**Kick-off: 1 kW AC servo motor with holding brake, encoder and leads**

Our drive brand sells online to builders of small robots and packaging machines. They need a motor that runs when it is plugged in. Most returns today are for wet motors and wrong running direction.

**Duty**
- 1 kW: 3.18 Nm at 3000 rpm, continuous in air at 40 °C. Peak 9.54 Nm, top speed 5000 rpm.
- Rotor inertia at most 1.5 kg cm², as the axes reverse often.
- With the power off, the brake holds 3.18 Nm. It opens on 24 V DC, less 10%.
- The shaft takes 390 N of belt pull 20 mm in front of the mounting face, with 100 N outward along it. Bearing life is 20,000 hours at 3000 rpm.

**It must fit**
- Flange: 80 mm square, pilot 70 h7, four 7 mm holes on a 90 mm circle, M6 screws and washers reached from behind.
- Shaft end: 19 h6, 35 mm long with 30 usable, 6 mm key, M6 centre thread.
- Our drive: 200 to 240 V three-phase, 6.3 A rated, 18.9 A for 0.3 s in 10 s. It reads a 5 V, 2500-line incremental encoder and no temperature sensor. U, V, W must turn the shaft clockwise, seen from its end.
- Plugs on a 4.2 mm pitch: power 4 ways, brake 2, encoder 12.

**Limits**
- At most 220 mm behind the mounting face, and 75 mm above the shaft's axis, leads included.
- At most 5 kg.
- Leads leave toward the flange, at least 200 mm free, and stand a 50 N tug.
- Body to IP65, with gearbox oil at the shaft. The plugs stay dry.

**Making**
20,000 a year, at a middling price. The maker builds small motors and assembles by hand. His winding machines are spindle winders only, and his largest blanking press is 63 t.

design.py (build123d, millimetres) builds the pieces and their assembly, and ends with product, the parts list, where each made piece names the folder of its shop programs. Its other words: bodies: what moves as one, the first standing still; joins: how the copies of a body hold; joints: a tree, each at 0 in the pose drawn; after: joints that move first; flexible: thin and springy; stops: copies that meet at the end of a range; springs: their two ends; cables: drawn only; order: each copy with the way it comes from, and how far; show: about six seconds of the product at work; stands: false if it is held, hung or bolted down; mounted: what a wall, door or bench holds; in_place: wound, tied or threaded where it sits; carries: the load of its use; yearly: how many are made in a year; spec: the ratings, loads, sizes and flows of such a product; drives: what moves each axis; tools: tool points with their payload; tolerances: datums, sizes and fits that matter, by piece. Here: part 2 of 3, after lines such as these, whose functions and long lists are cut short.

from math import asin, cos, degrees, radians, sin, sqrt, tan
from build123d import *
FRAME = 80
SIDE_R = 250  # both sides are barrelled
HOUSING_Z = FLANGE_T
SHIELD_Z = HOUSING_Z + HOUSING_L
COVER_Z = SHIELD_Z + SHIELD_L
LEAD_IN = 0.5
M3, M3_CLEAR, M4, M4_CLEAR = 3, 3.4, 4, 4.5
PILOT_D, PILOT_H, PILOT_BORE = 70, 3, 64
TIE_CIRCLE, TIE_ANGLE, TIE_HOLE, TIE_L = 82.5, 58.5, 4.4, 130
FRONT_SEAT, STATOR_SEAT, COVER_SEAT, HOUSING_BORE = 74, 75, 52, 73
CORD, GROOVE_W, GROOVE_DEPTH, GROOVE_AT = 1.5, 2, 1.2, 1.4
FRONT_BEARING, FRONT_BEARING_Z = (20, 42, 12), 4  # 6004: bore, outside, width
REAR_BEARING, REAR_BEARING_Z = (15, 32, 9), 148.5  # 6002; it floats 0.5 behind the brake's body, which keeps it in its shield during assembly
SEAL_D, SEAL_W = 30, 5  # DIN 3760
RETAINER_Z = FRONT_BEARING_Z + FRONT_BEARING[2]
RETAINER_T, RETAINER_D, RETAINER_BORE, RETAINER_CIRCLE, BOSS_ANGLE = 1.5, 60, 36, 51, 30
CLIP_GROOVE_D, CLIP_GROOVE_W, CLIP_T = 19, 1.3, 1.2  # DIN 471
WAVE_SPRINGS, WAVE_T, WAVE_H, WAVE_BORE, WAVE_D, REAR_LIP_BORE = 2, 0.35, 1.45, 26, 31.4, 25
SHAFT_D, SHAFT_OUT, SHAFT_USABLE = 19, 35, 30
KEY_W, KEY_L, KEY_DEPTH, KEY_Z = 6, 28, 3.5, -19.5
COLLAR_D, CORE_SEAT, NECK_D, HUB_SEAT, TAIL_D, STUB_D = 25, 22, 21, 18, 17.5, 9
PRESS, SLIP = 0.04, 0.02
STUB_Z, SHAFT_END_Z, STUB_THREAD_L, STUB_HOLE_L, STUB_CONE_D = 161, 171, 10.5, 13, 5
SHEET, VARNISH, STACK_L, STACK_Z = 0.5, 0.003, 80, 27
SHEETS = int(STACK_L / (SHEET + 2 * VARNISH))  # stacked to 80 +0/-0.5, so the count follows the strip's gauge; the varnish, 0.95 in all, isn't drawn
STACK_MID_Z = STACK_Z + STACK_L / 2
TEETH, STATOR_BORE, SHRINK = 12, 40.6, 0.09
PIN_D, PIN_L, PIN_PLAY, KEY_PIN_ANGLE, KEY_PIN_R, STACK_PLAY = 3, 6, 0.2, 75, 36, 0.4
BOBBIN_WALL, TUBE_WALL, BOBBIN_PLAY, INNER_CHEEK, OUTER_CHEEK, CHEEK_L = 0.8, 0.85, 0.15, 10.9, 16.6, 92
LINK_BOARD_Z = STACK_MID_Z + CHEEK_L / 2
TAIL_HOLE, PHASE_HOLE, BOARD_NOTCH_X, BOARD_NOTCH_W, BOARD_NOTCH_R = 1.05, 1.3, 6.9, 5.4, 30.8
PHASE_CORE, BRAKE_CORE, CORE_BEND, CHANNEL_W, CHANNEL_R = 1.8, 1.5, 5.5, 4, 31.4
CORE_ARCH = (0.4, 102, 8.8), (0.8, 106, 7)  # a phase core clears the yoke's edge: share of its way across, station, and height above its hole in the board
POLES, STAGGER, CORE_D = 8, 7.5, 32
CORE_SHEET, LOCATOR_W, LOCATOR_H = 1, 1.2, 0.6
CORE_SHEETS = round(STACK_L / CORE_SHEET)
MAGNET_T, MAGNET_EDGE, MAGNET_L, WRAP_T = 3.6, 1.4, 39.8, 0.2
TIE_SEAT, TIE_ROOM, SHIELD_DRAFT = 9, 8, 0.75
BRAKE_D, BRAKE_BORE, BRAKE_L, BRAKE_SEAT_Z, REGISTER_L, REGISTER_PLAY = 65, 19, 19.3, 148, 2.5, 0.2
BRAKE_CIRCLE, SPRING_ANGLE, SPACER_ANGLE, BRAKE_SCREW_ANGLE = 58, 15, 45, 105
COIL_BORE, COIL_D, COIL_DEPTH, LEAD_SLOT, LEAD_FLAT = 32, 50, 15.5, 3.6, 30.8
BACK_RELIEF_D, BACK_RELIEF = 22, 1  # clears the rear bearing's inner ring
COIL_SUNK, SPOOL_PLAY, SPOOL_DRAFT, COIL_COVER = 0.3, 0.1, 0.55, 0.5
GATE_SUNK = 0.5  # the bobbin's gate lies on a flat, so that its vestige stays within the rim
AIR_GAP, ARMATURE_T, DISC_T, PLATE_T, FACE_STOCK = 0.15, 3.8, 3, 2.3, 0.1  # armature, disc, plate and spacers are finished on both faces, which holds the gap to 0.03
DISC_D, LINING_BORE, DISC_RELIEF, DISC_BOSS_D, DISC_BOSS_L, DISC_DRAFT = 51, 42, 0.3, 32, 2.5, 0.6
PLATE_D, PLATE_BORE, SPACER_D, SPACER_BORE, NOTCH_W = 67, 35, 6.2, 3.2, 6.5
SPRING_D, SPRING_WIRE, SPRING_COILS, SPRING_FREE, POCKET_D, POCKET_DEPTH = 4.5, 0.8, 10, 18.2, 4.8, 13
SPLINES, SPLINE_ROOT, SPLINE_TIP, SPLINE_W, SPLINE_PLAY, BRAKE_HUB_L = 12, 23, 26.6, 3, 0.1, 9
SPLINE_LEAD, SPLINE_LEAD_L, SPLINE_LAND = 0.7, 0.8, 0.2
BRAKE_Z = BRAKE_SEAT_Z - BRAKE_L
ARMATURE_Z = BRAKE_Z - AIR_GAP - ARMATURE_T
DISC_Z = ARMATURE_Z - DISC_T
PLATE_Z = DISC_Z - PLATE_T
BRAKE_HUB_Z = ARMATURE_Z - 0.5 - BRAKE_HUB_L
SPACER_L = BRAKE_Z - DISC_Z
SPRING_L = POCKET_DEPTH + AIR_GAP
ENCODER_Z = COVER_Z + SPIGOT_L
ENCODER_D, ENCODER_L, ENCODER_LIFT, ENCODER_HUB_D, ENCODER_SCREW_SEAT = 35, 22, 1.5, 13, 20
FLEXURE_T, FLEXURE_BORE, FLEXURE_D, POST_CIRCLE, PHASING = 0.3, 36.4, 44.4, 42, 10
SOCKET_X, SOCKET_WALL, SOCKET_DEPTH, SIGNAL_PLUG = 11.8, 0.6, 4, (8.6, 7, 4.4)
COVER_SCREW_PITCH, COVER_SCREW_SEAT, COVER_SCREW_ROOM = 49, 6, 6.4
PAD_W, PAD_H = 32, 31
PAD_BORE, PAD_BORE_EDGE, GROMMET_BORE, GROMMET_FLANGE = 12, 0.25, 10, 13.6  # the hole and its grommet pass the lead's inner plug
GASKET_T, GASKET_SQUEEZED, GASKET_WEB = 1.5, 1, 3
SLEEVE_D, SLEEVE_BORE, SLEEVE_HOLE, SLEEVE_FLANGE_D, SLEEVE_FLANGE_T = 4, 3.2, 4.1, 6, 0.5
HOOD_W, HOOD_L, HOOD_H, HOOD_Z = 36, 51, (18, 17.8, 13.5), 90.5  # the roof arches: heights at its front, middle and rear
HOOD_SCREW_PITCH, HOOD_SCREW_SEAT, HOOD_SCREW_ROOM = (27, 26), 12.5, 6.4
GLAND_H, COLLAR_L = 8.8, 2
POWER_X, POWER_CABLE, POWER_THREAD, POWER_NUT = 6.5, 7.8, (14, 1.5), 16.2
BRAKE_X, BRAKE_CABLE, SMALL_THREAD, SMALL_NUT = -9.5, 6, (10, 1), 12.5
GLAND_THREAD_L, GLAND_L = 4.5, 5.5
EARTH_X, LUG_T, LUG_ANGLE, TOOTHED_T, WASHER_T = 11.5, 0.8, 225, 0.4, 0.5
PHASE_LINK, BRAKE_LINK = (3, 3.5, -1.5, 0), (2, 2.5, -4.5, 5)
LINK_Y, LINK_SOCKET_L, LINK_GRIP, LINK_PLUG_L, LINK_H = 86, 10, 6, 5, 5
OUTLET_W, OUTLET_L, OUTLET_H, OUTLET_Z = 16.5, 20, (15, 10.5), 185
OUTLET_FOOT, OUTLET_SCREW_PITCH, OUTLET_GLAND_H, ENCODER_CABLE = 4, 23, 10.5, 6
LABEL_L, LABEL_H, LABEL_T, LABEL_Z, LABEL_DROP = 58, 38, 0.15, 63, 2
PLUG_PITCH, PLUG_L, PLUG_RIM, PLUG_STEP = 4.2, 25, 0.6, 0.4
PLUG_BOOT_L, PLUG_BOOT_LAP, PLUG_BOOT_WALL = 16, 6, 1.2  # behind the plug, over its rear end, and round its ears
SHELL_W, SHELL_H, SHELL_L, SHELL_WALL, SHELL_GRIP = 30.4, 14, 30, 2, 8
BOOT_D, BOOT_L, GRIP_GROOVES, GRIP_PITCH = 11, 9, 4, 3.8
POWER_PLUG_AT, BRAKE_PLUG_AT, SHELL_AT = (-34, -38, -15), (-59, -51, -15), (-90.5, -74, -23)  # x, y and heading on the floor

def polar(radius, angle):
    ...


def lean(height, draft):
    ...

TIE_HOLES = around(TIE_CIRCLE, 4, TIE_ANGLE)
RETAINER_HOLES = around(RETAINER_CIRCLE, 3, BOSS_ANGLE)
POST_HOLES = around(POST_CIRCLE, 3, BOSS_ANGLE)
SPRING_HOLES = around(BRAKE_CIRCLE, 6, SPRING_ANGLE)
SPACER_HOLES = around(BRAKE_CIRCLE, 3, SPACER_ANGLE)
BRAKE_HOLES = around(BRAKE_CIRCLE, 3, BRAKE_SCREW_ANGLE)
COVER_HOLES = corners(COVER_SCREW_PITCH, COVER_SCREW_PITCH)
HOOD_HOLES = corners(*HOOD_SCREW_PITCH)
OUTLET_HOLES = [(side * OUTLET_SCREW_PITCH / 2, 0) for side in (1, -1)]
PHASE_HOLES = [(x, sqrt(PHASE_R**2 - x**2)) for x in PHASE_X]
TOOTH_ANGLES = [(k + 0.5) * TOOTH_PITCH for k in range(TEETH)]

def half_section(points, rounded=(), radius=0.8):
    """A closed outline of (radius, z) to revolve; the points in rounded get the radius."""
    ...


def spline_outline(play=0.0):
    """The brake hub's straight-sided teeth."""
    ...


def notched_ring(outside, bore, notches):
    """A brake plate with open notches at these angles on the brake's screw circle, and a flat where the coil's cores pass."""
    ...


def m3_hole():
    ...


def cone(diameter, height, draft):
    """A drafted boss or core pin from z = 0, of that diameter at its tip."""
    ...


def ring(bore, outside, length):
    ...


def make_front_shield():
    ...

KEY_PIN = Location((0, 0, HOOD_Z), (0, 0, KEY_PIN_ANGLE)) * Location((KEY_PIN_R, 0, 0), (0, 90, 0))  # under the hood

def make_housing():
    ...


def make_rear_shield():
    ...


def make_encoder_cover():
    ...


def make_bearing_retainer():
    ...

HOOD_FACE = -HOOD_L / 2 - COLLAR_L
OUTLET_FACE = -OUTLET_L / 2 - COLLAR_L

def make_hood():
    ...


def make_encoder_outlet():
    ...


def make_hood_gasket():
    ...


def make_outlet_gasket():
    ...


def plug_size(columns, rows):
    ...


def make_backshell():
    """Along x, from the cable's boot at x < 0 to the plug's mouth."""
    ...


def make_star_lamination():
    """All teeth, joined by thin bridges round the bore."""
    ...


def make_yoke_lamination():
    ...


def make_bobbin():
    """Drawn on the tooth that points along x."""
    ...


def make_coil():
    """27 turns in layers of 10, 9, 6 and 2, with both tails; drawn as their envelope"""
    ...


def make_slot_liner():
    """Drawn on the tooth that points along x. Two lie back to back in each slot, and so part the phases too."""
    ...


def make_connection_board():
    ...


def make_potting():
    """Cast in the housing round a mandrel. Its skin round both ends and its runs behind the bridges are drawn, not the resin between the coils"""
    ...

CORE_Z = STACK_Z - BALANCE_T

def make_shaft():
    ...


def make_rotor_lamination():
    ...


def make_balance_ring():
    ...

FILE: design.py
def make_magnet():
    seat = CORE_D / 2 + SLIP
    half = 180 / POLES - degrees(asin((LOCATOR_W / 2 + 0.05) / seat))
    with BuildPart() as magnet:
        with BuildSketch():
            with BuildLine():
                ThreePointArc(polar(seat, -half), (seat, 0), polar(seat, half))
                ThreePointArc(polar(seat + MAGNET_EDGE, -half), (CORE_D / 2 + MAGNET_T, 0), polar(seat + MAGNET_EDGE, half))
                for side in (1, -1):
                    Line(polar(seat, side * half), polar(seat + MAGNET_EDGE, side * half))
            make_face()
        extrude(amount=MAGNET_L / 2, both=True)
    return magnet.part


def make_magnet_wrap():
    return ring(CORE_D + 2 * MAGNET_T, CORE_D + 2 * (MAGNET_T + WRAP_T), STACK_L)


# ---------------------------------------------------------------- brake

def coil_groove():
    """The coil's groove, with the slot for its leads."""
    with BuildSketch() as groove:
        Circle(COIL_D / 2)
        Rectangle(LEAD_SLOT, BRAKE_D, align=(Align.CENTER, Align.MIN))
        Circle(COIL_BORE / 2, mode=Mode.SUBTRACT)
    return groove.sketch


def brake_body_compact():
    with BuildPart() as body:
        add(ring(BRAKE_BORE, BRAKE_D - REGISTER_PLAY, BRAKE_L))
        extrude(coil_groove(), amount=COIL_DEPTH, mode=Mode.SUBTRACT)
        with Locations(Location((0, 0, BRAKE_L), (180, 0, 0))):
            add(cone(BACK_RELIEF_D, BACK_RELIEF, 30), mode=Mode.SUBTRACT)
        with Locations(BRAKE_HOLES):
            Hole(M3_CLEAR / 2)
    return body.part


def make_brake_body():
    with BuildPart() as body:
        add(brake_body_compact())
        with Locations(SPRING_HOLES):
            Hole(POCKET_D / 2, POCKET_DEPTH)
        with Locations([Location((x, y, 0), (180, 0, 0)) for x, y in SPACER_HOLES]):
            add(m3_hole(), mode=Mode.SUBTRACT)
    return body.part


SPOOL_L, SPOOL_D, SPOOL_BORE = COIL_DEPTH - COIL_SUNK, COIL_D - 2 * SPOOL_PLAY, COIL_BORE + 2 * SPOOL_PLAY
SPOOL_CHEEK = BOBBIN_WALL + lean(SPOOL_D / 2, SPOOL_DRAFT)  # thickest at the mould's parting


def make_brake_bobbin():
    with BuildPart() as bobbin:
        for face, way in ((0, 1), (SPOOL_L, -1)):
            rim, root = face + way * BOBBIN_WALL, face + way * SPOOL_CHEEK
            with BuildSketch(Plane.YZ):
                Polygon((-SPOOL_D / 2, face), (-SPOOL_D / 2, rim), (0, root), (SPOOL_D / 2, rim), (SPOOL_D / 2, face), align=None)
            extrude(amount=SPOOL_D / 2, both=True)
        Cylinder(SPOOL_D / 2, 2 * SPOOL_L, mode=Mode.INTERSECT)
        Cylinder(SPOOL_BORE / 2 + TUBE_WALL, SPOOL_L, align=(Align.CENTER, Align.CENTER, Align.MIN))
        # The gate's flat, drafted both ways from the parting
        flat, reach = SPOOL_D / 2 - GATE_SUNK, SPOOL_D / 4
        with BuildSketch():
            Polygon((flat, 0), (flat - lean(reach, 1), -reach), (SPOOL_D, 0), (flat - lean(reach, 1), reach), align=None)
        extrude(amount=SPOOL_L, mode=Mode.SUBTRACT)
        # Two cores meet in the middle of the bore
        with Locations(Pos(0, 0, 0), Location((0, 0, SPOOL_L), (180, 0, 0))):
            add(cone(SPOOL_BORE, SPOOL_L / 2, SPOOL_DRAFT), mode=Mode.SUBTRACT)
    return bobbin.part


def make_brake_coil():
    """30 layers of 44 turns fill nine tenths of the bobbin; the tape round them and the resin that fills the groove aren't drawn"""
    return ring(SPOOL_BORE + 2 * TUBE_WALL, COIL_D - 2 * COIL_COVER, SPOOL_L - 2 * SPOOL_CHEEK)


def make_armature():
    with BuildPart() as armature:
        extrude(notched_ring(BRAKE_D, BRAKE_BORE, [SPACER_ANGLE + 60 * k for k in range(6)]), amount=ARMATURE_T)
    return armature.part


def make_brake_plate():
    with BuildPart() as plate:
        extrude(notched_ring(PLATE_D, PLATE_BORE, [BRAKE_SCREW_ANGLE + 120 * k for k in range(3)]), amount=PLATE_T)
        with Locations(SPACER_HOLES):
            Hole(M3_CLEAR / 2)
    return plate.part


def friction_disc(stock):
    """Only its rim rubs. Its teeth run on through a boss, and have a lead-in for the hub, which enters unseen."""
    low, high, lining, boss, back = -stock, DISC_T + stock, LINING_BORE / 2, DISC_BOSS_D / 2, DISC_T - DISC_RELIEF
    section = [(SPLINE_ROOT / 2, 1.2 - DISC_BOSS_L), (SPLINE_TIP / 2 + 0.5, -DISC_BOSS_L), (boss, -DISC_BOSS_L), (boss + 0.3, DISC_RELIEF), (lining - DISC_RELIEF, DISC_RELIEF), (lining + stock, low),
               (DISC_D / 2, low), (DISC_D / 2, high), (lining + stock, high), (lining - DISC_RELIEF, back), (SPLINE_ROOT / 2, back)]
    with BuildPart() as disc:
        revolve(half_section(section), Axis.Z)
        loft([Pos(0, 0, z) * spline_outline(SPLINE_PLAY + lean(back - z, DISC_DRAFT)) for z in (-DISC_BOSS_L, back)], ruled=True, mode=Mode.SUBTRACT)
    return disc.part


def make_friction_disc():
    return friction_disc(0)


def brake_hub_compact():
    """Its teeth taper at the end that enters the disc."""
    full = BRAKE_HUB_L - SPLINE_LEAD_L
    with BuildPart() as hub:
        extrude(spline_outline(), amount=full)
        loft([Pos(0, 0, full) * spline_outline(-SPLINE_LAND), Pos(0, 0, BRAKE_HUB_L) * spline_outline(-SPLINE_LEAD)], ruled=True)
    return hub.part


def make_brake_hub():
    with BuildPart() as hub:
        add(brake_hub_compact())
        Hole(HUB_SEAT / 2)
        chamfer(hub.faces().sort_by(Axis.Z)[0].inner_wires()[0].edges(), LEAD_IN)
    return hub.part


def make_brake_spacer():
    return ring(SPACER_BORE, SPACER_D, SPACER_L)


def make_brake_spring():
    return ring(SPRING_D - 2 * SPRING_WIRE, SPRING_D, SPRING_L)  # the coil's envelope as fitted


# ---------------------------------------------------------------- encoder

ENCODER_BACK = ENCODER_LIFT + ENCODER_L
SIGNAL_PLUG_AT = (SOCKET_X, 0, ENCODER_BACK + SOCKET_WALL + SIGNAL_PLUG[2] / 2)
SIGNAL_PLUG_IN = Pos(0, SOCKET_DEPTH - SIGNAL_PLUG[1] / 2, 0)


def make_signal_plug():
    """Its key lies on one side; it enters along y."""
    wide, long, high = SIGNAL_PLUG
    with BuildPart() as part:
        Box(wide, long, high)
        with Locations((wide / 4, 0, high / 2)):
            Box(1.2, long, 0.6)
    return part.part


def make_encoder_body():
    wide, _, high = SIGNAL_PLUG
    with BuildPart() as body:
        # The spring plate: a ring with three slotted ears, and three arms between them that carry the case
        with BuildSketch():
            Circle(FLEXURE_D / 2)
            ears = [Edge.make_circle(POST_CIRCLE / 2, start_angle=BOSS_ANGLE + 120 * k - PHASING, end_angle=BOSS_ANGLE + 120 * k + PHASING) for k in range(3)]
            for ear in ears:
                SlotArc(ear, 6.6)
            Circle(FLEXURE_BORE / 2, mode=Mode.SUBTRACT)
            with PolarLocations(FLEXURE_BORE / 2 - 2.5, 3, BOSS_ANGLE + 60):
                Rectangle(8, 5)
            for ear in ears:
                SlotArc(ear, M3_CLEAR - 0.2, mode=Mode.SUBTRACT)
        extrude(amount=FLEXURE_T)
        with BuildSketch():
            with PolarLocations(ENCODER_D / 2 - 3, 3, BOSS_ANGLE + 60):
                Circle(2)
        extrude(amount=ENCODER_LIFT)
        with Locations((0, 0, ENCODER_LIFT)):
            add(ring(ENCODER_HUB_D + 0.1, ENCODER_D, ENCODER_L))
        # The socket on its back
        with Locations(SIGNAL_PLUG_AT):
            Box(wide + 2 * SOCKET_WALL, SOCKET_DEPTH + 1, high + 2 * SOCKET_WALL, align=(Align.CENTER, Align.MIN, Align.CENTER))
        with Locations(Pos(*SIGNAL_PLUG_AT) * SIGNAL_PLUG_IN):
            add(make_signal_plug(), mode=Mode.SUBTRACT)
    return body.part


def make_encoder_shaft():
    """Hollow; it bears on the motor shaft's end, and has two flats to be turned by."""
    stub, end, outside = SHAFT_END_Z - ENCODER_Z, ENCODER_BACK + 2, ENCODER_HUB_D / 2
    section = [(STUB_D / 2 + LEAD_IN, 0), (outside, 0), (outside, end), (3.8, end), (3.8, ENCODER_SCREW_SEAT), (M4_CLEAR / 2, ENCODER_SCREW_SEAT), (M4_CLEAR / 2, stub), (STUB_D / 2, stub), (STUB_D / 2, LEAD_IN)]
    with BuildPart() as shaft:
        revolve(half_section(section), Axis.Z)
        with Locations([(0, side * outside, end) for side in (1, -1)]):
            Box(ENCODER_HUB_D, 2, 4, mode=Mode.SUBTRACT)
    return shaft.part


# ---------------------------------------------------------------- standard parts

def screw(d, length, head_d, head_h, key, crown=0.3):
    with BuildPart() as part:
        Cylinder(head_d / 2, head_h, align=(Align.CENTER, Align.CENTER, Align.MIN))
        fillet(part.edges().sort_by(Axis.Z)[-1], crown)
        Cylinder(d / 2, length, align=(Align.CENTER, Align.CENTER, Align.MAX))
        chamfer(part.edges().sort_by(Axis.Z)[0], 0.12 * d)
        with BuildSketch(Plane.XY.offset(head_h)):
            RegularPolygon(key / 2, 6, major_radius=False)
        extrude(amount=-0.55 * head_h, mode=Mode.SUBTRACT)
    return part.part


def cap_screw(d, length):
    """ISO 4762"""
    return screw(d, length, *{M3: (5.5, 3, 2.5), M4: (7, 4, 3)}[d])


def button_screw(length):
    """ISO 7380 M3"""
    return screw(M3, length, 5.7, 1.65, 2, crown=1.4)


def bearing_rings(bore, outside, width):
    pitch = bore + 0.32 * (outside - bore)
    return ring(bore, pitch, width), ring(pitch + 0.6, outside, width)


def make_oil_seal():
    """Its back lies on z = 0. Its open side, with the sealing lip, faces out of the motor, toward the oil."""
    lip, rim = FRONT_BEARING[0] / 2, SEAL_D / 2
    section = [(rim, 0.3), (rim - 0.3, 0), (rim - 1.3, 0), (rim - 1.6, 0.4), (lip + 1.8, 0.4), (lip + 1.5, 0), (lip + 0.3, 0), (lip + 0.3, 1), (lip + 0.7, 1.8), (lip, 3.4),
               (lip + 0.6, 4.4), (lip + 1.8, 4.4), (lip + 1.8, 1.6), (rim - 1.3, 1.6), (rim - 1.3, SEAL_W), (rim, SEAL_W)]
    with BuildPart() as seal:
        revolve(half_section(section), Axis.Z)
    return seal.part


def o_ring(seat):
    with BuildPart() as part:
        Torus(seat / 2 - GROOVE_DEPTH / 2, CORD / 2)
    return part.part


def make_circlip():
    with BuildPart() as clip:
        with BuildSketch():
            with Locations((0, -0.5)):
                Circle(CLIP_GROOVE_D / 2 + 2.1)
            with Locations([(side * 2.4, CLIP_GROOVE_D / 2 + 1.7) for side in (1, -1)]):
                Circle(1.8)
                Circle(0.9, mode=Mode.SUBTRACT)
            Circle(CLIP_GROOVE_D / 2, mode=Mode.SUBTRACT)
            Rectangle(1.5, COLLAR_D, align=(Align.CENTER, Align.MIN), mode=Mode.SUBTRACT)
        extrude(amount=CLIP_T)
    return clip.part


def make_wave_spring():
    """Three waves, as fitted."""
    swing = (WAVE_H - WAVE_T) / 2
    edges = [Edge.make_spline([(*polar(size / 2, a), swing * (1 + cos(radians(3 * a)))) for a in range(-150, 201, 10)]) for size in (WAVE_BORE, WAVE_D)]
    with BuildPart() as spring:
        extrude(Face.make_surface_from_curves(*edges), amount=WAVE_T, dir=(0, 0, 1))
    return spring.part


def sleeve(seat):
    """A headed compression limiter that stands on the metal under a gasket; z = 0 is the moulding's underside."""
    bore, shank, flange, top = SLEEVE_BORE / 2, SLEEVE_D / 2, SLEEVE_FLANGE_D / 2, seat + SLEEVE_FLANGE_T
    with BuildPart() as part:
        revolve(half_section([(bore, -GASKET_SQUEEZED), (shank, -GASKET_SQUEEZED), (shank, seat), (flange, seat), (flange, top), (bore, top)]), Axis.Z)
    return part.part


def make_key():
    with BuildPart() as key:
        with BuildSketch():
            SlotOverall(KEY_L, KEY_W, rotation=90)
        extrude(amount=KEY_W)
        chamfer(key.edges().group_by(Axis.Z)[-1], 0.3)
    return key.part


def gland(thread, nut, cable):
    """A short round gland with a slotted nut; its thread points to -z."""
    section = [(cable / 2, -GLAND_THREAD_L), (thread[0] / 2, -GLAND_THREAD_L), (thread[0] / 2, 0), (nut / 2, 0), (nut / 2, 1.8), (nut / 2 - 0.7, 1.8), (nut / 2 - 0.7, 2.4),
               (nut / 2, 2.4), (nut / 2, GLAND_L - 0.8), (nut / 2 - 0.8, GLAND_L), (cable / 2 + 1, GLAND_L), (cable / 2, GLAND_L - 1)]
    with BuildPart() as part:
        revolve(half_section(section), Axis.Z)
        with BuildSketch(Plane.XY.offset(GLAND_L)):
            with PolarLocations(nut / 2, 6):
                Rectangle(2.4, 1.6)
        extrude(amount=-2, mode=Mode.SUBTRACT)
    return part.part


def make_grommet():
    """Its flange lies on z = 0, where the outlet traps it."""
    bore, waist, flange = GROMMET_BORE / 2, PAD_BORE / 2, GROMMET_FLANGE / 2
    mouths = [(bore, 0.7), (bore, -7)]
    with BuildPart() as grommet:
        revolve(half_section([*mouths, (waist - 0.3, -7), (waist, -6.5), (waist, 0), (flange, 0), (flange, 0.7)], mouths, 0.5), Axis.Z)
    return grommet.part


def link_plug(link):
    """The lead's half of an in-line connector; its keyed nose points along y from the origin."""
    ways, pitch, *_ = link
    with BuildPart() as part:
        Box(ways * pitch + 1, LINK_PLUG_L, LINK_H, align=(Align.CENTER, Align.MAX, Align.MIN))
        with BuildSketch(Plane.XZ) as nose:
            with Locations((0, LINK_H / 2)):
                Rectangle(ways * pitch - 0.4, LINK_H - 1.6)
            chamfer(nose.vertices().group_by(Axis.Y)[-1], 0.8)
        extrude(amount=-LINK_GRIP)
    return part.part


def link_socket(link):
    ways, pitch, *_ = link
    with BuildPart() as part:
        Box(ways * pitch + 1, LINK_SOCKET_L, LINK_H, align=(Align.CENTER, Align.MIN, Align.MIN))
        add(link_plug(link), mode=Mode.SUBTRACT)
    return part.part


def plug(columns, rows, waist=None, ears=False):
    """Along x from the cable's end, with a cavity and a crimp pin for each way and a latch nib; it is slimmer between the two stations of waist."""
    wide, high = plug_size(columns, rows)
    with BuildPart() as part:
        with BuildSketch(Plane.YZ):
            RectangleRounded(wide, high, 0.5)
        extrude(amount=PLUG_L)
        if waist:
            with BuildSketch(Plane.YZ.offset(waist[0])):
                Rectangle(wide, high)
                RectangleRounded(wide - 2 * PLUG_STEP, high - 2 * PLUG_STEP, 0.5, mode=Mode.SUBTRACT)
            extrude(amount=waist[1] - waist[0], mode=Mode.SUBTRACT)
        with BuildSketch(Plane.YZ.offset(PLUG_L)):
            with GridLocations(PLUG_PITCH, PLUG_PITCH, columns, rows):
                Rectangle(3.4, 3.4)
                Circle(0.6, mode=Mode.SUBTRACT)
        extrude(amount=-9, mode=Mode.SUBTRACT)
        with BuildSketch(Plane.XZ):
            Polygon((PLUG_L - 6, high / 2), (PLUG_L - 3, high / 2), (PLUG_L - 6, high / 2 + 1.1), align=None)
        extrude(amount=1.5, both=True)
        if ears:
            with Locations((2, 0, 0)):
                Box(1.5, wide + 4, high - 1)
    return part.part


def plug_boot(columns, rows, cable, waist=None):
    """Cast round a plug's ears and its lead's end, so that a tug passes the crimps by. The sheath is drawn right up to the plug; its last 4 are bare cores."""
    wide, high = plug_size(columns, rows)
    with BuildPart() as boot:
        with BuildSketch(Plane.YZ.offset(-PLUG_BOOT_L)):
            RectangleRounded(wide + 4 + 2 * PLUG_BOOT_WALL, high + 2 * PLUG_BOOT_WALL, 2)
        extrude(amount=PLUG_BOOT_L + PLUG_BOOT_LAP)
        with BuildSketch(Plane.YZ.offset(-PLUG_BOOT_L)):
            Circle(cable / 2)
        extrude(amount=PLUG_BOOT_L, mode=Mode.SUBTRACT)
        add(plug(columns, rows, waist, ears=True), mode=Mode.SUBTRACT)
    return boot.part


def make_earth_lug():
    with BuildPart() as lug:
        with BuildSketch():
            Circle(3)
            Rectangle(8, 3, align=(Align.MIN, Align.CENTER))
            Circle(1.6, mode=Mode.SUBTRACT)
        extrude(amount=LUG_T)
        with BuildSketch(Plane.YZ.offset(4)):
            with Locations((0, 1.7)):
                Circle(1.4)
                Circle(0.8, mode=Mode.SUBTRACT)
        extrude(amount=4)
    return lug.part


def make_label():
    """Left blank; drawn about the shaft's axis, as it lies on the barrelled side."""
    with BuildPart() as label:
        with BuildSketch():
            with Locations((SIDE_R - FRAME / 2, 0)):
                Circle(SIDE_R + LABEL_T)
                Circle(SIDE_R, mode=Mode.SUBTRACT)
        extrude(amount=LABEL_L, both=True)
        with BuildSketch(Plane.YZ):
            with Locations((-LABEL_DROP, 0)):
                RectangleRounded(LABEL_H, LABEL_L, 1.5)
        extrude(amount=-FRAME, mode=Mode.INTERSECT)
    return label.part


# ---------------------------------------------------------------- places

MOTOR = Location(Plane((0, 0, FRAME / 2), x_dir=(-1, 0, 0), z_dir=(0, 1, 0)))
FORWARD, FACING_FRONT = Rot(180, 0, 0), Rot(90, 0, 0)
HOOD = Pos(0, HOOD_Z, FRAME + GASKET_SQUEEZED)
OUTLET = Pos(0, OUTLET_Z, FRAME / 2 + PAD_H + GASKET_SQUEEZED)
GASKET_DOWN = Pos(0, 0, -(GASKET_T + GASKET_SQUEEZED) / 2)
LUG = Pos(EARTH_X, HOOD_Z, FRAME + TOOTHED_T) * Rot(0, 0, LUG_ANGLE)
POLE_PLACES = [(STACK_Z + (row + 0.5) * STACK_L / 2, row * STAGGER + 360 * k / POLES) for row in (0, 1) for k in range(POLES)]
PHASE_LINK_AT, BRAKE_LINK_AT = (Pos(x, LINK_Y, FRAME + height) for _, _, x, height in (PHASE_LINK, BRAKE_LINK))
RING_AT = GROOVE_AT + GROOVE_W / 2


def at(z, x=0, y=0, turn=0):
    """A place on or beside the shaft's axis."""
    return MOTOR * Location((x, y, z), (0, 0, turn))


def on_floor(place, height):
    return Location((*place[:2], height / 2), (0, 0, place[2]))


POWER_PLUG = on_floor(POWER_PLUG_AT, plug_size(2, 2)[1] + 2 * PLUG_BOOT_WALL)
BRAKE_PLUG = on_floor(BRAKE_PLUG_AT, plug_size(1, 2)[1] + 2 * PLUG_BOOT_WALL)
SHELL = on_floor(SHELL_AT, SHELL_H)

if __name__ == "__main__":
    star, yoke, core = make_star_lamination(), make_yoke_lamination(), make_rotor_lamination()
    bobbin, coil, liner, magnet = make_bobbin(), make_coil(), make_slot_liner(), make_magnet()
    balance_ring, spacer, spring, wave_spring = make_balance_ring(), make_brake_spacer(), make_brake_spring(), make_wave_spring()
    front_inner, front_outer = bearing_rings(*FRONT_BEARING)
    rear_inner, rear_outer = bearing_rings(*REAR_BEARING)
    assembly = Compound(children=[
        at(HOUSING_Z) * make_housing(),  # Housing-1
        at(0) * make_front_shield(),  # Front shield-1
        at(SHIELD_Z) * make_rear_shield(),  # Rear shield-1
        at(COVER_Z) * make_encoder_cover(),  # Encoder cover-1
        *[at(SHIELD_Z + TIE_SEAT, *hole) * cap_screw(M4, TIE_L) for hole in TIE_HOLES],  # Tie bolt
        *[at(COVER_Z + COVER_SCREW_SEAT, *hole) * cap_screw(M3, 12) for hole in COVER_HOLES],  # Cover screw
        at(HOUSING_Z + RING_AT) * o_ring(FRONT_SEAT),  # Front O-ring-1
        at(SHIELD_Z - RING_AT) * o_ring(STATOR_SEAT),  # Rear O-ring-1
        at(COVER_Z + RING_AT) * o_ring(COVER_SEAT),  # Cover O-ring-1
        at(LABEL_Z) * make_label(),  # Label-1
        *[at(STACK_Z + k * SHEET, turn=TOOTH_ANGLES[0]) * star for k in range(SHEETS)],  # Stator star lamination
        *[at(STACK_Z + k * SHEET, turn=TOOTH_ANGLES[0]) * yoke for k in range(SHEETS)],  # Stator yoke lamination
        *[at(STACK_MID_Z, turn=angle) * bobbin for angle in TOOTH_ANGLES],  # Bobbin
        *[at(STACK_MID_Z, turn=angle) * coil for angle in TOOTH_ANGLES],  # Stator coil
        *[at(STACK_MID_Z, turn=angle) * Rot(flip, 0, 0) * liner for angle in TOOTH_ANGLES for flip in (0, 180)],  # Slot liner
        MOTOR * KEY_PIN * ring(PIN_D - 1.2, PIN_D, PIN_L),  # Stator pin-1
        at(LINK_BOARD_Z) * make_connection_board(),  # Connection board-1
        at(0) * make_potting(),  # Stator potting-1
        at(0) * make_shaft(),  # Shaft-1
        Pos(0, KEY_Z, (FRAME + SHAFT_D) / 2 - KEY_DEPTH) * make_key(),  # Key-1
        *[at(STACK_Z + k * CORE_SHEET, turn=STAGGER * (2 * k >= CORE_SHEETS)) * core for k in range(CORE_SHEETS)],  # Rotor lamination
        *[at(z) * balance_ring for z in (CORE_Z, STACK_Z + STACK_L)],  # Balance ring
        *[at(z, turn=angle) * magnet for z, angle in POLE_PLACES],  # Rotor magnet
        at(STACK_Z) * make_magnet_wrap(),  # Magnet wrap-1
        at(SEAL_W - PILOT_H) * FORWARD * make_oil_seal(),  # Oil seal-1
        at(FRONT_BEARING_Z - CLIP_T) * make_circlip(),  # Circlip-1
        at(FRONT_BEARING_Z) * front_inner,  # Front bearing inner ring-1
        at(FRONT_BEARING_Z) * front_outer,  # Front bearing outer ring-1
        at(RETAINER_Z) * make_bearing_retainer(),  # Bearing retainer-1
        *[at(RETAINER_Z + RETAINER_T, *hole) * button_screw(8) for hole in RETAINER_HOLES],  # Retainer screw
        at(REAR_BEARING_Z) * rear_inner,  # Rear bearing inner ring-1
        at(REAR_BEARING_Z) * rear_outer,  # Rear bearing outer ring-1
        *[at(REAR_BEARING_Z + REAR_BEARING[2] + k * WAVE_T) * wave_spring for k in range(WAVE_SPRINGS)],  # Wave spring
        at(BRAKE_Z) * make_brake_body(),  # Brake body-1
        at(BRAKE_Z + COIL_SUNK) * make_brake_bobbin(),  # Brake bobbin-1
        at(BRAKE_Z + COIL_SUNK + SPOOL_CHEEK) * make_brake_coil(),  # Brake coil-1
        *[at(BRAKE_Z - AIR_GAP, *hole) * spring for hole in SPRING_HOLES],  # Brake spring
        *[at(DISC_Z, *hole) * spacer for hole in SPACER_HOLES],  # Brake spacer
        at(ARMATURE_Z) * make_armature(),  # Armature-1
        at(DISC_Z) * make_friction_disc(),  # Friction disc-1
        at(BRAKE_HUB_Z) * make_brake_hub(),  # Brake hub-1
        at(PLATE_Z) * make_brake_plate(),  # Brake plate-1
        *[at(PLATE_Z, *hole) * FORWARD * button_screw(16) for hole in SPACER_HOLES],  # Plate screw
        *[at(BRAKE_Z, *hole) * FORWARD * cap_screw(M3, 25) for hole in BRAKE_HOLES],  # Brake screw
        at(ENCODER_Z) * make_encoder_body(),  # Encoder body-1
        at(ENCODER_Z) * make_encoder_shaft(),  # Encoder shaft-1
        at(ENCODER_Z + ENCODER_SCREW_SEAT) * cap_screw(M4, 20),  # Hub screw-1
        *[at(ENCODER_Z + FLEXURE_T, *hole) * cap_screw(M3, 6) for hole in POST_HOLES],  # Encoder screw
        at(ENCODER_Z) * Pos(*SIGNAL_PLUG_AT) * SIGNAL_PLUG_IN * make_signal_plug(),  # Signal plug-1
        PHASE_LINK_AT * link_socket(PHASE_LINK),  # Phase socket-1
        PHASE_LINK_AT * link_plug(PHASE_LINK),  # Phase plug-1
        BRAKE_LINK_AT * link_socket(BRAKE_LINK),  # Brake coil socket-1
        BRAKE_LINK_AT * link_plug(BRAKE_LINK),  # Brake coil plug-1
        HOOD * make_hood(),  # Hood-1
        HOOD * GASKET_DOWN * make_hood_gasket(),  # Hood gasket-1
        *[HOOD * Pos(*hole) * sleeve(HOOD_SCREW_SEAT) for hole in HOOD_HOLES],  # Hood sleeve
        *[HOOD * Pos(*hole, HOOD_SCREW_SEAT + SLEEVE_FLANGE_T) * button_screw(18) for hole in HOOD_HOLES],  # Hood screw
        HOOD * Pos(POWER_X, HOOD_FACE, GLAND_H) * FACING_FRONT * gland(POWER_THREAD, POWER_NUT, POWER_CABLE),  # Power gland-1
        HOOD * Pos(BRAKE_X, HOOD_FACE, GLAND_H) * FACING_FRONT * gland(SMALL_THREAD, SMALL_NUT, BRAKE_CABLE),  # Small gland-1
        LUG * make_earth_lug(),  # Earth lug-1
        LUG * Pos(0, 0, -TOOTHED_T) * ring(3.2, 6, TOOTHED_T),  # Toothed washer-1
        LUG * Pos(0, 0, LUG_T) * ring(3.2, 7, WASHER_T),  # Earth washer-1
        LUG * Pos(0, 0, LUG_T + WASHER_T) * cap_screw(M3, 5),  # Earth screw-1
        OUTLET * make_encoder_outlet(),  # Encoder outlet-1
        OUTLET * Pos(0, 0, -GASKET_SQUEEZED) * make_grommet(),  # Grommet-1
        OUTLET * GASKET_DOWN * make_outlet_gasket(),  # Outlet gasket-1

        *[OUTLET * Pos(*hole) * sleeve(OUTLET_FOOT) for hole in OUTLET_HOLES],  # Outlet sleeve
        *[OUTLET * Pos(*hole, OUTLET_FOOT + SLEEVE_FLANGE_T) * button_screw(10) for hole in OUTLET_HOLES],  # Outlet screw
        OUTLET * Pos(0, OUTLET_FACE, OUTLET_GLAND_H) * FACING_FRONT * gland(SMALL_THREAD, SMALL_NUT, ENCODER_CABLE),  # Small gland-2
        POWER_PLUG * plug(2, 2, waist=(4, 15), ears=True),  # Power plug-1
        POWER_PLUG * plug_boot(2, 2, POWER_CABLE, waist=(4, 15)),  # Power plug boot-1
        BRAKE_PLUG * plug(1, 2, ears=True),  # Brake plug-1
        BRAKE_PLUG * plug_boot(1, 2, BRAKE_CABLE),  # Brake plug boot-1
        SHELL * make_backshell(),  # Backshell-1
        SHELL * Location((SHELL_WALL, 0, 0), (0, 90, 0)) * ring(ENCODER_CABLE, ENCODER_CABLE + 1.6, 3),  # Ferrule-1
        SHELL * Pos(SHELL_L - SHELL_GRIP, 0, 0) * plug(6, 2, waist=(SHELL_GRIP + 4, 15)),  # Encoder plug-1
    ])


# ---------------------------------------------------------------- the product

UP, DOWN, FRONT, REAR = [0, 0, 1], [0, 0, -1], [0, -1, 0], [0, 1, 0]
GREY, BLACK = "#62656a paint", "#38383c plastic"


def point(place, x=0, y=0, z=0):
    return [round(v, 3) for v in (place * Pos(x, y, z)).position]


def heading(place):
    return [round(v, 4) for v in place.x_axis.direction]


def outward(angle):
    x, y = polar(1, angle)
    return [round(-x, 5), 0, round(y, 5)]


def copies(name, count):
    return [f"{name}-{k + 1}" for k in range(count)]


def put(names, way, travel):
    return {"put": [names] if isinstance(names, str) else names, "from": way, "travel": travel}


def stacked(group, sheets):
    return {"group": group, "steps": [{"put": sheets[:1]}, *(put(sheet, REAR, 2 * CORE_SHEET) for sheet in sheets[1:])]}


def cable(d, colour, points, start=None, end=None, between=None):
    """Through the points, heading at each from the one before to the one after, unless a heading is given."""
    ways = [Vector(between or Vector(points[min(k + 1, len(points) - 1)]) - Vector(points[max(k - 1, 0)])) for k in range(len(points))]
    ways[0], ways[-1] = Vector(start or ways[0]), Vector(end or ways[-1])
    return {"d": d, "finish": f"{colour} rubber", "through": [["frame", list(p), [round(v, 3) for v in way.normalized()]] for p, way in zip(points, ways)]}


def male(thread):
    return [{"male": True, "d": thread[0], "pitch": thread[1], "from": [0, 0, 0], "to": [0, 0, -GLAND_THREAD_L]}]


STARS, YOKES = copies("Stator star lamination", SHEETS), copies("Stator yoke lamination", SHEETS)
CORES = copies("Rotor lamination", CORE_SHEETS)
ROWS = CORES[:CORE_SHEETS // 2], CORES[CORE_SHEETS // 2:]
BOBBINS, COILS, LINERS = copies("Bobbin", TEETH), copies("Stator coil", TEETH), copies("Slot liner", 2 * TEETH)
MAGNETS = copies("Rotor magnet", 2 * POLES)
ENCODER = "hollow-shaft servo encoder 35 x 22, bore 9, 5 V, 2500 lines with index, wire-saving U V W for 8 poles"
POWER_END = point(HOOD, POWER_X, HOOD_FACE + GLAND_THREAD_L, GLAND_H)
BRAKE_END = point(HOOD, BRAKE_X, HOOD_FACE + GLAND_THREAD_L, GLAND_H)
ENCODER_END = point(OUTLET, 0, OUTLET_FACE + GLAND_THREAD_L, OUTLET_GLAND_H)
GLAND_THROUGH = GLAND_THREAD_L + GLAND_L


def beside(p, x=0, y=0, z=0):
    return [p[0] + x, p[1] + y, p[2] + z]


def link_way(place, link, k, y):
    """Where the core of way k meets an in-line connector."""
    ways, pitch, *_ = link
    return point(place, ((ways - 1) / 2 - k) * pitch, y, LINK_H / 2)


def phase_cores(colour, k, dx, dz):
    """From the power lead to its plug, and from the socket in an arch over the yoke's edge and through the potting to the board."""
    x, y, z = point(at(LINK_BOARD_Z, *PHASE_HOLES[k]))
    way = PHASE_LINK[0] - 1 - k
    socket = link_way(PHASE_LINK_AT, PHASE_LINK, way, LINK_SOCKET_L)
    arch = [(socket[0] + share * (x - socket[0]), station, z + rise) for share, station, rise in CORE_ARCH]
    bend = [(x, y - across, z + CORE_BEND - down) for down, across in (polar(CORE_BEND, angle) for angle in (75, 50, 25, 0))]
    return [cable(PHASE_CORE, colour, [beside(POWER_END, dx, 0, dz), link_way(PHASE_LINK_AT, PHASE_LINK, way, -LINK_PLUG_L)], REAR, REAR),
            cable(PHASE_CORE, colour, [socket, *arch, *bend], REAR, REAR)]


def brake_cores(colour, k):
    """From the brake lead to its plug, and from the socket through the potting's channel and over the plates' flats to the coil."""
    x = 0.9 - 1.8 * k
    channel = x - BOARD_NOTCH_X
    return [cable(BRAKE_CORE, colour, [beside(BRAKE_END, x), link_way(BRAKE_LINK_AT, BRAKE_LINK, k, -LINK_PLUG_L)], REAR, REAR),
            cable(BRAKE_CORE, colour, [link_way(BRAKE_LINK_AT, BRAKE_LINK, k, LINK_SOCKET_L), (channel + 0.4, 104, 85), (channel + 0.2, 108.6, 79), (channel, 111.5, 74.7), (channel, 116.5, 72.4), (x - 4, 123, 72.3),
                                       (x, 130, 72), (x, 135.5, 68.5), point(at(BRAKE_Z + SPOOL_L / 2, -x, COIL_D / 2 - COIL_COVER))], REAR, DOWN)]


product = {
    "name": "AC servo motor 1 kW with brake, encoder and leads",
    "yearly": 20000,
    "pieces": {
        "Front shield": {"folder": "front_shield", "material": "aluminium A380", "finish": "aluminium"},
        "Housing": {"folder": "housing", "material": "aluminium 6063-T6", "finish": GREY},
        "Rear shield": {"folder": "rear_shield", "material": "aluminium A380", "finish": GREY},
        "Encoder cover": {"folder": "encoder_cover", "material": "aluminium A380", "finish": GREY},
        "Bearing retainer": {"folder": "bearing_retainer", "material": "steel DC01", "finish": "zinc steel"},
        "Hood": {"folder": "hood", "material": "PA6-GF30 V0", "finish": "#4a4d52 plastic"},
        "Encoder outlet": {"folder": "encoder_outlet", "material": "PA6-GF30 V0", "finish": "#4a4d52 plastic"},
        "Hood gasket": {"folder": "hood_gasket", "material": "foam", "finish": "black rubber"},
        "Outlet gasket": {"folder": "outlet_gasket", "material": "foam", "finish": "black rubber"},
        "Backshell": {"folder": "backshell", "material": "ABS V0", "finish": BLACK},
        # The stator's strip is fully processed, to EN 10106, with insulating and bonding varnish on both faces
        "Stator star lamination": {"folder": "star_lamination", "material": "electrical steel M400-50A", "finish": "steel"},
        "Stator yoke lamination": {"folder": "yoke_lamination", "material": "electrical steel M400-50A", "finish": "steel"},
        "Rotor lamination": {"folder": "rotor_lamination", "material": "steel DC01", "finish": "steel"},
        "Bobbin": {"folder": "bobbin", "material": "PBT-GF30 V0", "finish": "#e6dfc8 plastic"},
        "Slot liner": {"folder": "slot_liner", "material": "PET", "finish": "white plastic"},  # class F laminate of polyester film and aramid paper
        "Connection board": {"folder": "connection_board", "material": "FR4", "finish": "green plastic"},
        "Shaft": {"folder": "shaft", "material": "steel C45", "finish": "steel"},
        "Balance ring": {"folder": "balance_ring", "material": "aluminium 5052-H32", "finish": "aluminium"},
        "Brake body": {"folder": "brake_body", "material": "sintered steel", "finish": "zinc steel"},  # of carbon-free iron powder, for the flux
        "Brake bobbin": {"folder": "brake_bobbin", "material": "PBT-GF30 V0", "finish": "#e6dfc8 plastic"},
        "Armature": {"folder": "armature", "material": "steel DC01", "finish": "blackened steel"},
        "Brake plate": {"folder": "brake_plate", "material": "steel DC01", "finish": "blackened steel"},
        "Friction disc": {"folder": "friction_disc", "material": "bakelite", "finish": "#3b3028 plastic"},  # a fibre-filled phenolic lining of static friction 0.4 or more on steel, to 200 C
        "Brake hub": {"folder": "brake_hub", "material": "sintered steel", "finish": "steel"},
        "Brake spacer": {"folder": "brake_spacer", "material": "sintered steel", "finish": "steel"},
        "Brake spring": {"folder": "brake_spring", "material": "spring steel", "finish": "steel"},
        # The maker buys the wire and winds both kinds of coil himself
        "Stator coil": {"bought": "enamelled copper wire 0.85, class H, 27 turns", "material": "copper", "finish": "copper", "grams": 27},
        "Brake coil": {"bought": "enamelled copper wire 0.25, class H, 1320 turns, 24 V 9.6 W", "material": "copper", "finish": "copper", "grams": 76},
        "Stator potting": {"bought": "heat-conducting epoxy potting resin, class F, 1 W/mK", "material": "epoxy", "finish": "#2b2b2e plastic", "grams": 79},
        "Rotor magnet": {"bought": "NdFeB N48UH arc magnet 12 x 3.6 x 39.8", "material": "steel", "finish": "chrome", "grams": 10.4},
        "Magnet wrap": {"bought": "glass-fibre banding tape 0.2 with epoxy", "material": "glass fibre", "finish": "#d9cf9a plastic", "grams": 3.8},
        "Encoder body": {"bought": ENCODER, "material": "aluminium", "finish": BLACK, "grams": 50},
        "Encoder shaft": {"bought": ENCODER, "material": "stainless steel 303", "finish": "steel", "grams": 16},
        # Both bearings are sealed, greased for life and of clearance C3; they are drawn as two rings without balls
        # The 6004 is ordered from a maker who rates it at 9.9 kN, for 23,300 hours
        "Front bearing inner ring": {"bought": "BEARING 6004"},
        "Front bearing outer ring": {"bought": "BEARING 6004"},
        "Rear bearing inner ring": {"bought": "BEARING 6002"},
        "Rear bearing outer ring": {"bought": "BEARING 6002"},
        "Circlip": {"bought": "circlip DIN 471 20 x 1.2", "material": "spring steel", "finish": "blackened steel", "flexible": True, "grams": 1.3},
        "Wave spring": {"bought": "wave spring 31.4 x 26 x 0.35 for a 32 mm bearing, 3 waves, 45 N at 1.45, free height 2.55", "material": "spring steel", "finish": "steel", "flexible": True, "grams": 0.7},
        "Oil seal": {"bought": "shaft seal DIN 3760 AS 20 x 30 x 5 FKM", "material": "rubber FKM", "finish": "black rubber", "grams": 4},
        "Front O-ring": {"bought": "ORING 71x1.5"},
        "Rear O-ring": {"bought": "ORING 72x1.5"},
        "Cover O-ring": {"bought": "ORING 49x1.5"},
        "Key": {"bought": "parallel key DIN 6885 A 6 x 6 x 28", "material": "steel C45", "finish": "steel", "grams": 7.5},
        "Tie bolt": {"bought": "socket head tie bolt M4 x 130, class 10.9", "material": "steel", "finish": "blackened steel",
                     "threads": [{"male": True, "d": M4, "pitch": 0.7, "from": [0, 0, 20 - TIE_L], "to": [0, 0, -TIE_L]}]},
        # Every screw but the earth's has a locking and sealing patch, which also shuts the hood's through holes; it isn't drawn
        "Cover screw": {"bought": "ISO4762 M3x12"},
        "Retainer screw": {"bought": "ISO7380 M3x8"},
        "Plate screw": {"bought": "ISO7380 M3x16"},
        "Brake screw": {"bought": "ISO4762 M3x25"},
        "Hub screw": {"bought": "ISO4762 M4x20"},
        "Encoder screw": {"bought": "ISO4762 M3x6"},
        "Hood screw": {"bought": "ISO7380 M3x18"},
        "Outlet screw": {"bought": "ISO7380 M3x10"},
        "Hood sleeve": {"bought": "headed compression limiter for M3, 4 x 13.5", "material": "steel", "finish": "zinc steel", "grams": 0.6},
        "Outlet sleeve": {"bought": "headed compression limiter for M3, 4 x 5", "material": "steel", "finish": "zinc steel", "grams": 0.3},
        "Earth screw": {"bought": "ISO4762 M3x5"},
        "Earth washer": {"bought": "ISO7089 M3"},
        "Stator pin": {"bought": "spring pin ISO 8752 3 x 6", "material": "spring steel", "finish": "blackened steel", "grams": 0.2},  # drawn without its slit
        "Grommet": {"bought": "push-in grommet for a 12 mm hole, 10 inside", "material": "rubber NBR", "finish": "black rubber", "grams": 0.4},
        "Ferrule": {"bought": "shield crimp ferrule for 6 mm cable, 3 long", "material": "copper", "finish": "zinc steel", "grams": 0.4},
        "Toothed washer": {"bought": "toothed washer DIN 6797 M3", "material": "steel", "finish": "zinc steel"},
        "Earth lug": {"bought": "ring terminal DIN 46234 M3, 0.75 mm2", "material": "copper", "finish": "zinc steel"},
        "Power gland": {"bought": "short cable gland M14x1.5 IP67", "material": "PA6", "finish": BLACK, "grams": 2, "threads": male(POWER_THREAD)},
        "Small gland": {"bought": "short cable gland M10x1 IP67", "material": "PA6", "finish": BLACK, "grams": 1.5, "threads": male(SMALL_THREAD)},
        "Phase socket": {"bought": "3-way keyed in-line socket, 3.5 pitch, 500 V 15 A, 30 A peak", "material": "PA6", "finish": "#d8b21c plastic", "grams": 1.5},
        "Phase plug": {"bought": "3-way keyed in-line plug, 3.5 pitch, 500 V 15 A, 30 A peak", "material": "PA6", "finish": "#d8b21c plastic", "grams": 1.2},
        "Brake coil socket": {"bought": "2-way keyed in-line socket, 2.5 pitch, 250 V 3 A", "material": "PA6", "finish": "white plastic", "grams": 0.4},
        "Brake coil plug": {"bought": "2-way keyed in-line plug, 2.5 pitch, 250 V 3 A", "material": "PA6", "finish": "white plastic", "grams": 0.3},
        "Signal plug": {"bought": "10-way keyed crimp plug, two rows, 1.25 pitch", "material": "PA6", "finish": "white plastic", "grams": 0.3},
        "Power plug": {"bought": "4-way crimp plug with ears, 4.2 pitch, 600 V 9 A continuous", "material": "PA6", "finish": "#dcdde2 plastic", "grams": 3},
        "Brake plug": {"bought": "2-way crimp plug with ears, 4.2 pitch, 600 V 9 A", "material": "PA6", "finish": "#dcdde2 plastic", "grams": 2},
        "Power plug boot": {"bought": "thixotropic epoxy casting resin V0", "material": "epoxy", "finish": BLACK, "grams": 4},
        "Brake plug boot": {"bought": "thixotropic epoxy casting resin V0", "material": "epoxy", "finish": BLACK, "grams": 3.1},
        "Encoder plug": {"bought": "12-way crimp plug, 4.2 pitch", "material": "PA6", "finish": "#eeeeee plastic", "grams": 7},
        "Label": {"bought": "self-adhesive polyester label 58 x 38", "material": "PET", "finish": "#e4e6e8 plastic", "grams": 0.4},
    },
    "bodies": {
        "frame": ["Housing-1"],
        "rotor": ["Shaft-1", "Key-1", *CORES, *MAGNETS, "Magnet wrap-1", *copies("Balance ring", 2), "Circlip-1", "Front bearing inner ring-1", "Rear bearing inner ring-1",
                  "Brake hub-1", "Friction disc-1", "Encoder shaft-1", "Hub screw-1"],
        "armature": ["Armature-1"],
    },
    "joins": [
        # The stacks are baked together by their bonding varnish, and the stator is potted in its housing; the resin also fills the pin's groove.
        *([a, b, "glue"] for stack in (STARS, YOKES, *ROWS) for a, b in zip(stack, stack[1:])),
        *([STARS[k], YOKES[k], "glue"] for k in (0, SHEETS // 2, -1)),
        *([sheet, "Housing-1", "press"] for sheet in YOKES),
        ["Stator pin-1", "Housing-1", "press"],
        *([b, STARS[SHEETS // 2], "glue"] for b in BOBBINS),
        *([c, b, "linked"] for c, b in zip(COILS, BOBBINS)),
        *([liner, BOBBINS[k // 2], "glue"] for k, liner in enumerate(LINERS)),
        *(["Stator potting-1", piece, "glue"] for piece in ("Housing-1", YOKES[0], YOKES[-1], "Connection board-1")),
        *([c, "Connection board-1", "solder"] for c in COILS),
        *([piece, "Shaft-1", "press"] for piece in (*CORES, *copies("Balance ring", 2), "Brake hub-1", "Key-1", "Front bearing inner ring-1", "Rear bearing inner ring-1")),
        *([m, ROWS[k // POLES][CORE_SHEETS // 4], "glue"] for k, m in enumerate(MAGNETS)),
        *(["Magnet wrap-1", m, "glue"] for m in MAGNETS),
        ["Balance ring-1", CORES[0], "glue"],  # aluminium loses most of its press when warm
        ["Balance ring-2", CORES[-1], "glue"],
        ["Oil seal-1", "Front shield-1", "press"],
        ["Brake coil-1", "Brake bobbin-1", "linked"],
        ["Brake bobbin-1", "Brake body-1", "glue"],
        ["Grommet-1", "Encoder cover-1", "press"],
        ["Signal plug-1", "Encoder body-1", "press"],
        ["Phase plug-1", "Phase socket-1", "press"],
        ["Brake coil plug-1", "Brake coil socket-1", "press"],
        ["Phase socket-1", "Housing-1", "glue"],  # both sockets are bedded in silicone against vibration
        ["Brake coil socket-1", "Phase socket-1", "glue"],
        ["Encoder plug-1", "Backshell-1", "glue"],
        ["Power plug boot-1", "Power plug-1", "glue"],
        ["Brake plug boot-1", "Brake plug-1", "glue"],
        ["Label-1", "Housing-1", "glue"],
    ],
    "joints": [
        {"name": "brake", "type": "slide", "on": "frame", "moves": "armature", "at": point(at(ARMATURE_Z)), "axis": REAR, "range": [0, AIR_GAP]},
        {"name": "shaft", "type": "hinge", "on": "frame", "moves": "rotor", "at": point(at(FRONT_BEARING_Z + FRONT_BEARING[2] / 2)), "axis": REAR, "after": {"brake": AIR_GAP}},
    ],
    "stops": [
        {"joint": "brake", "at": 0, "between": ["Armature-1", "Friction disc-1"]},
        {"joint": "brake", "at": AIR_GAP, "between": ["Armature-1", "Brake body-1"]},
    ],
    "springs": [{"copy": name, "from": ["armature", point(at(BRAKE_Z - AIR_GAP, *hole))], "to": ["frame", point(at(BRAKE_Z + POCKET_DEPTH, *hole))]}
                for name, hole in zip(copies("Brake spring", 6), SPRING_HOLES)],
    "drives": [
        {"joint": "shaft", "by": [STARS[SHEETS // 4], MAGNETS[0]], "rated": 3.18, "peak": 9.54, "speed": 5000 * 6, "brake": True},
    ],
    "tools": [{"on": "Shaft-1", "at": point(at(KEY_Z)), "payload_kg": 2}],  # a pulley of 2 kg and 100 across has 18 times the rotor's inertia
    # Supplies, all from the cabinet, where the drive's safe-torque-off inputs cut the motor's current and its thermal model guards the winding:
    #   230 V three-phase behind the drive's 16 A fuse, 6.3 A rated: power plug 1 U, 2 V, 3 W, orange lead, phase connector, connection board, 12 coils in star; 4 earth, to the lug on the housing
    #     U, V and W in turn drive the shaft clockwise, seen from its end (IEC 60034-8); the encoder is ordered to count up that way
    #     the drive gives the peak of 18.9 A for 0.3 s in 10 s and holds the rms to 6.3 A; one such pulse warms a contact of the power plug by about 20 K
    #   24 V 0.4 A, by an outside relay that the drive switches, with a surge absorber: brake plug 1 plus, 2 minus, black lead, brake connector, brake coil
    #   5 V 0.15 A: encoder plug 1 and 7, 0 V on 2 and 8, green lead, signal plug, encoder; A, B and R come back as pairs on 3/9, 4/10 and 5/11; 12 shield
    #     at power-up the same three pairs first carry U, V and W, so the drive knows the rotor's sector before the brake opens
    "cables": [
        cable(POWER_CABLE, "#f07a3c", [POWER_END, beside(POWER_END, y=-GLAND_THROUGH), (-3, 31.5, 88.6), (-21, 16, 88.2), (-38, 6, 83.5), (-62.5, -5, 70), (-78.5, -11, 57.5),
                                       (-92, -19, 33), (-86, -25, 17), (-68, -30, 7.8), point(POWER_PLUG, -PLUG_BOOT_L), point(POWER_PLUG)], FRONT, heading(POWER_PLUG)),
        cable(BRAKE_CABLE, "#3a3a3e", [BRAKE_END, beside(BRAKE_END, y=-GLAND_THROUGH), (-21, 34, 89), (-41.5, 20, 88.7), (-56, 11, 85.7), (-79.5, -2, 76), (-102.5, -16, 56.5),
                                       (-112, -28, 33), (-106, -35, 17.5), (-90, -42, 8), point(BRAKE_PLUG, -PLUG_BOOT_L), point(BRAKE_PLUG)], FRONT, heading(BRAKE_PLUG)),
        cable(ENCODER_CABLE, "#5cc070", [ENCODER_END, beside(ENCODER_END, y=-GLAND_THROUGH), (-1, 151, 92), (-7, 130, 101), (-24, 96, 102.3), (-42, 68, 99.2), (-61.5, 36, 93.6), (-81, 15, 86.7),
                                         (-102, -4, 77.5), (-123, -22, 63.5), (-143, -38, 45), (-146.5, -50, 25), (-127, -60, 11), point(SHELL, -BOOT_L), point(SHELL, SHELL_WALL + 4)], FRONT, heading(SHELL)),
        # The cores inside are of 600 V FEP wire; the encoder's nine are drawn as one sleeved bundle
        *phase_cores("red", 0, -1.3, 1.3),
        *phase_cores("white", 1, -1.3, -1.3),
        *phase_cores("blue", 2, 1.3, 1.3),
        cable(PHASE_CORE, "#b5c92a", [beside(POWER_END, 1.3, 0, -1.3), (5.6, 77, 85.5), point(LUG, 7, 0, 1.7)], REAR, [-v for v in heading(LUG)]),
        *brake_cores("red", 0),
        *brake_cores("black", 1),
        # A loop behind the encoder lets the cover stand 60 back while the plug goes in
        cable(3, "grey", [ENCODER_END, point(OUTLET, 0, 1, 1), (1, 187.5, 63), (7, 191, 54), (15.5, 192, 45), (16.5, 192, 32), (7, 192, 22.5), (-5, 191, 23.5), (-11.5, 189.6, 32),
                          point(at(ENCODER_Z) * Pos(*SIGNAL_PLUG_AT), y=SOCKET_DEPTH - SIGNAL_PLUG[1])], REAR, UP),
        cable(3, "grey", [point(SHELL, SHELL_WALL + 4), point(SHELL, SHELL_L - SHELL_GRIP)], heading(SHELL), heading(SHELL)),
    ],
    # Each lead is made up beforehand, through its gland and its hood or outlet, with a plug at both ends
    "order": [
        stacked("star", STARS),
        stacked("yoke", YOKES),
        stacked("front core", ROWS[0]),
        stacked("rear core", ROWS[1]),
        *({"group": f"wound bobbin {k + 1}", "steps": [{"put": [BOBBINS[k]]}, {"put": [COILS[k]], "in_place": "wound"},
                                                        put(LINERS[2 * k], outward(angle + 90), 12), put(LINERS[2 * k + 1], outward(angle - 90), 12)]} for k, angle in enumerate(TOOTH_ANGLES)),
        {"group": "stator", "steps": [
            {"put": ["@star"]},
            *(put(f"@wound bobbin {k + 1}", outward(angle), 15) for k, angle in enumerate(TOOTH_ANGLES)),
            put("@yoke", FRONT, 93),
            put("Connection board-1", REAR, 10)]},  # a comb sets the tails upright; they and the phases' cores are soldered
        {"group": "housed stator", "steps": [
            {"put": ["Housing-1"]},
            put("Stator pin-1", outward(KEY_PIN_ANGLE), 10),
            put("@stator", REAR, 108),  # wetted with retaining resin, into the housing at 180 C; its groove runs on the pin
            {"put": ["Stator potting-1"], "in_place": "poured"}]},
        {"group": "rotor", "steps": [
            {"put": ["Shaft-1"]},
            put("Balance ring-1", REAR, 153),
            put("@front core", REAR, 148),
            put("@rear core", REAR, 109),
            put("Balance ring-2", REAR, 70),
            *(put(name, outward(angle), 10) for name, (_, angle) in zip(MAGNETS, POLE_PLACES)),
            {"put": ["Magnet wrap-1"], "in_place": "wound"},
            put("Brake hub-1", REAR, 55)]},
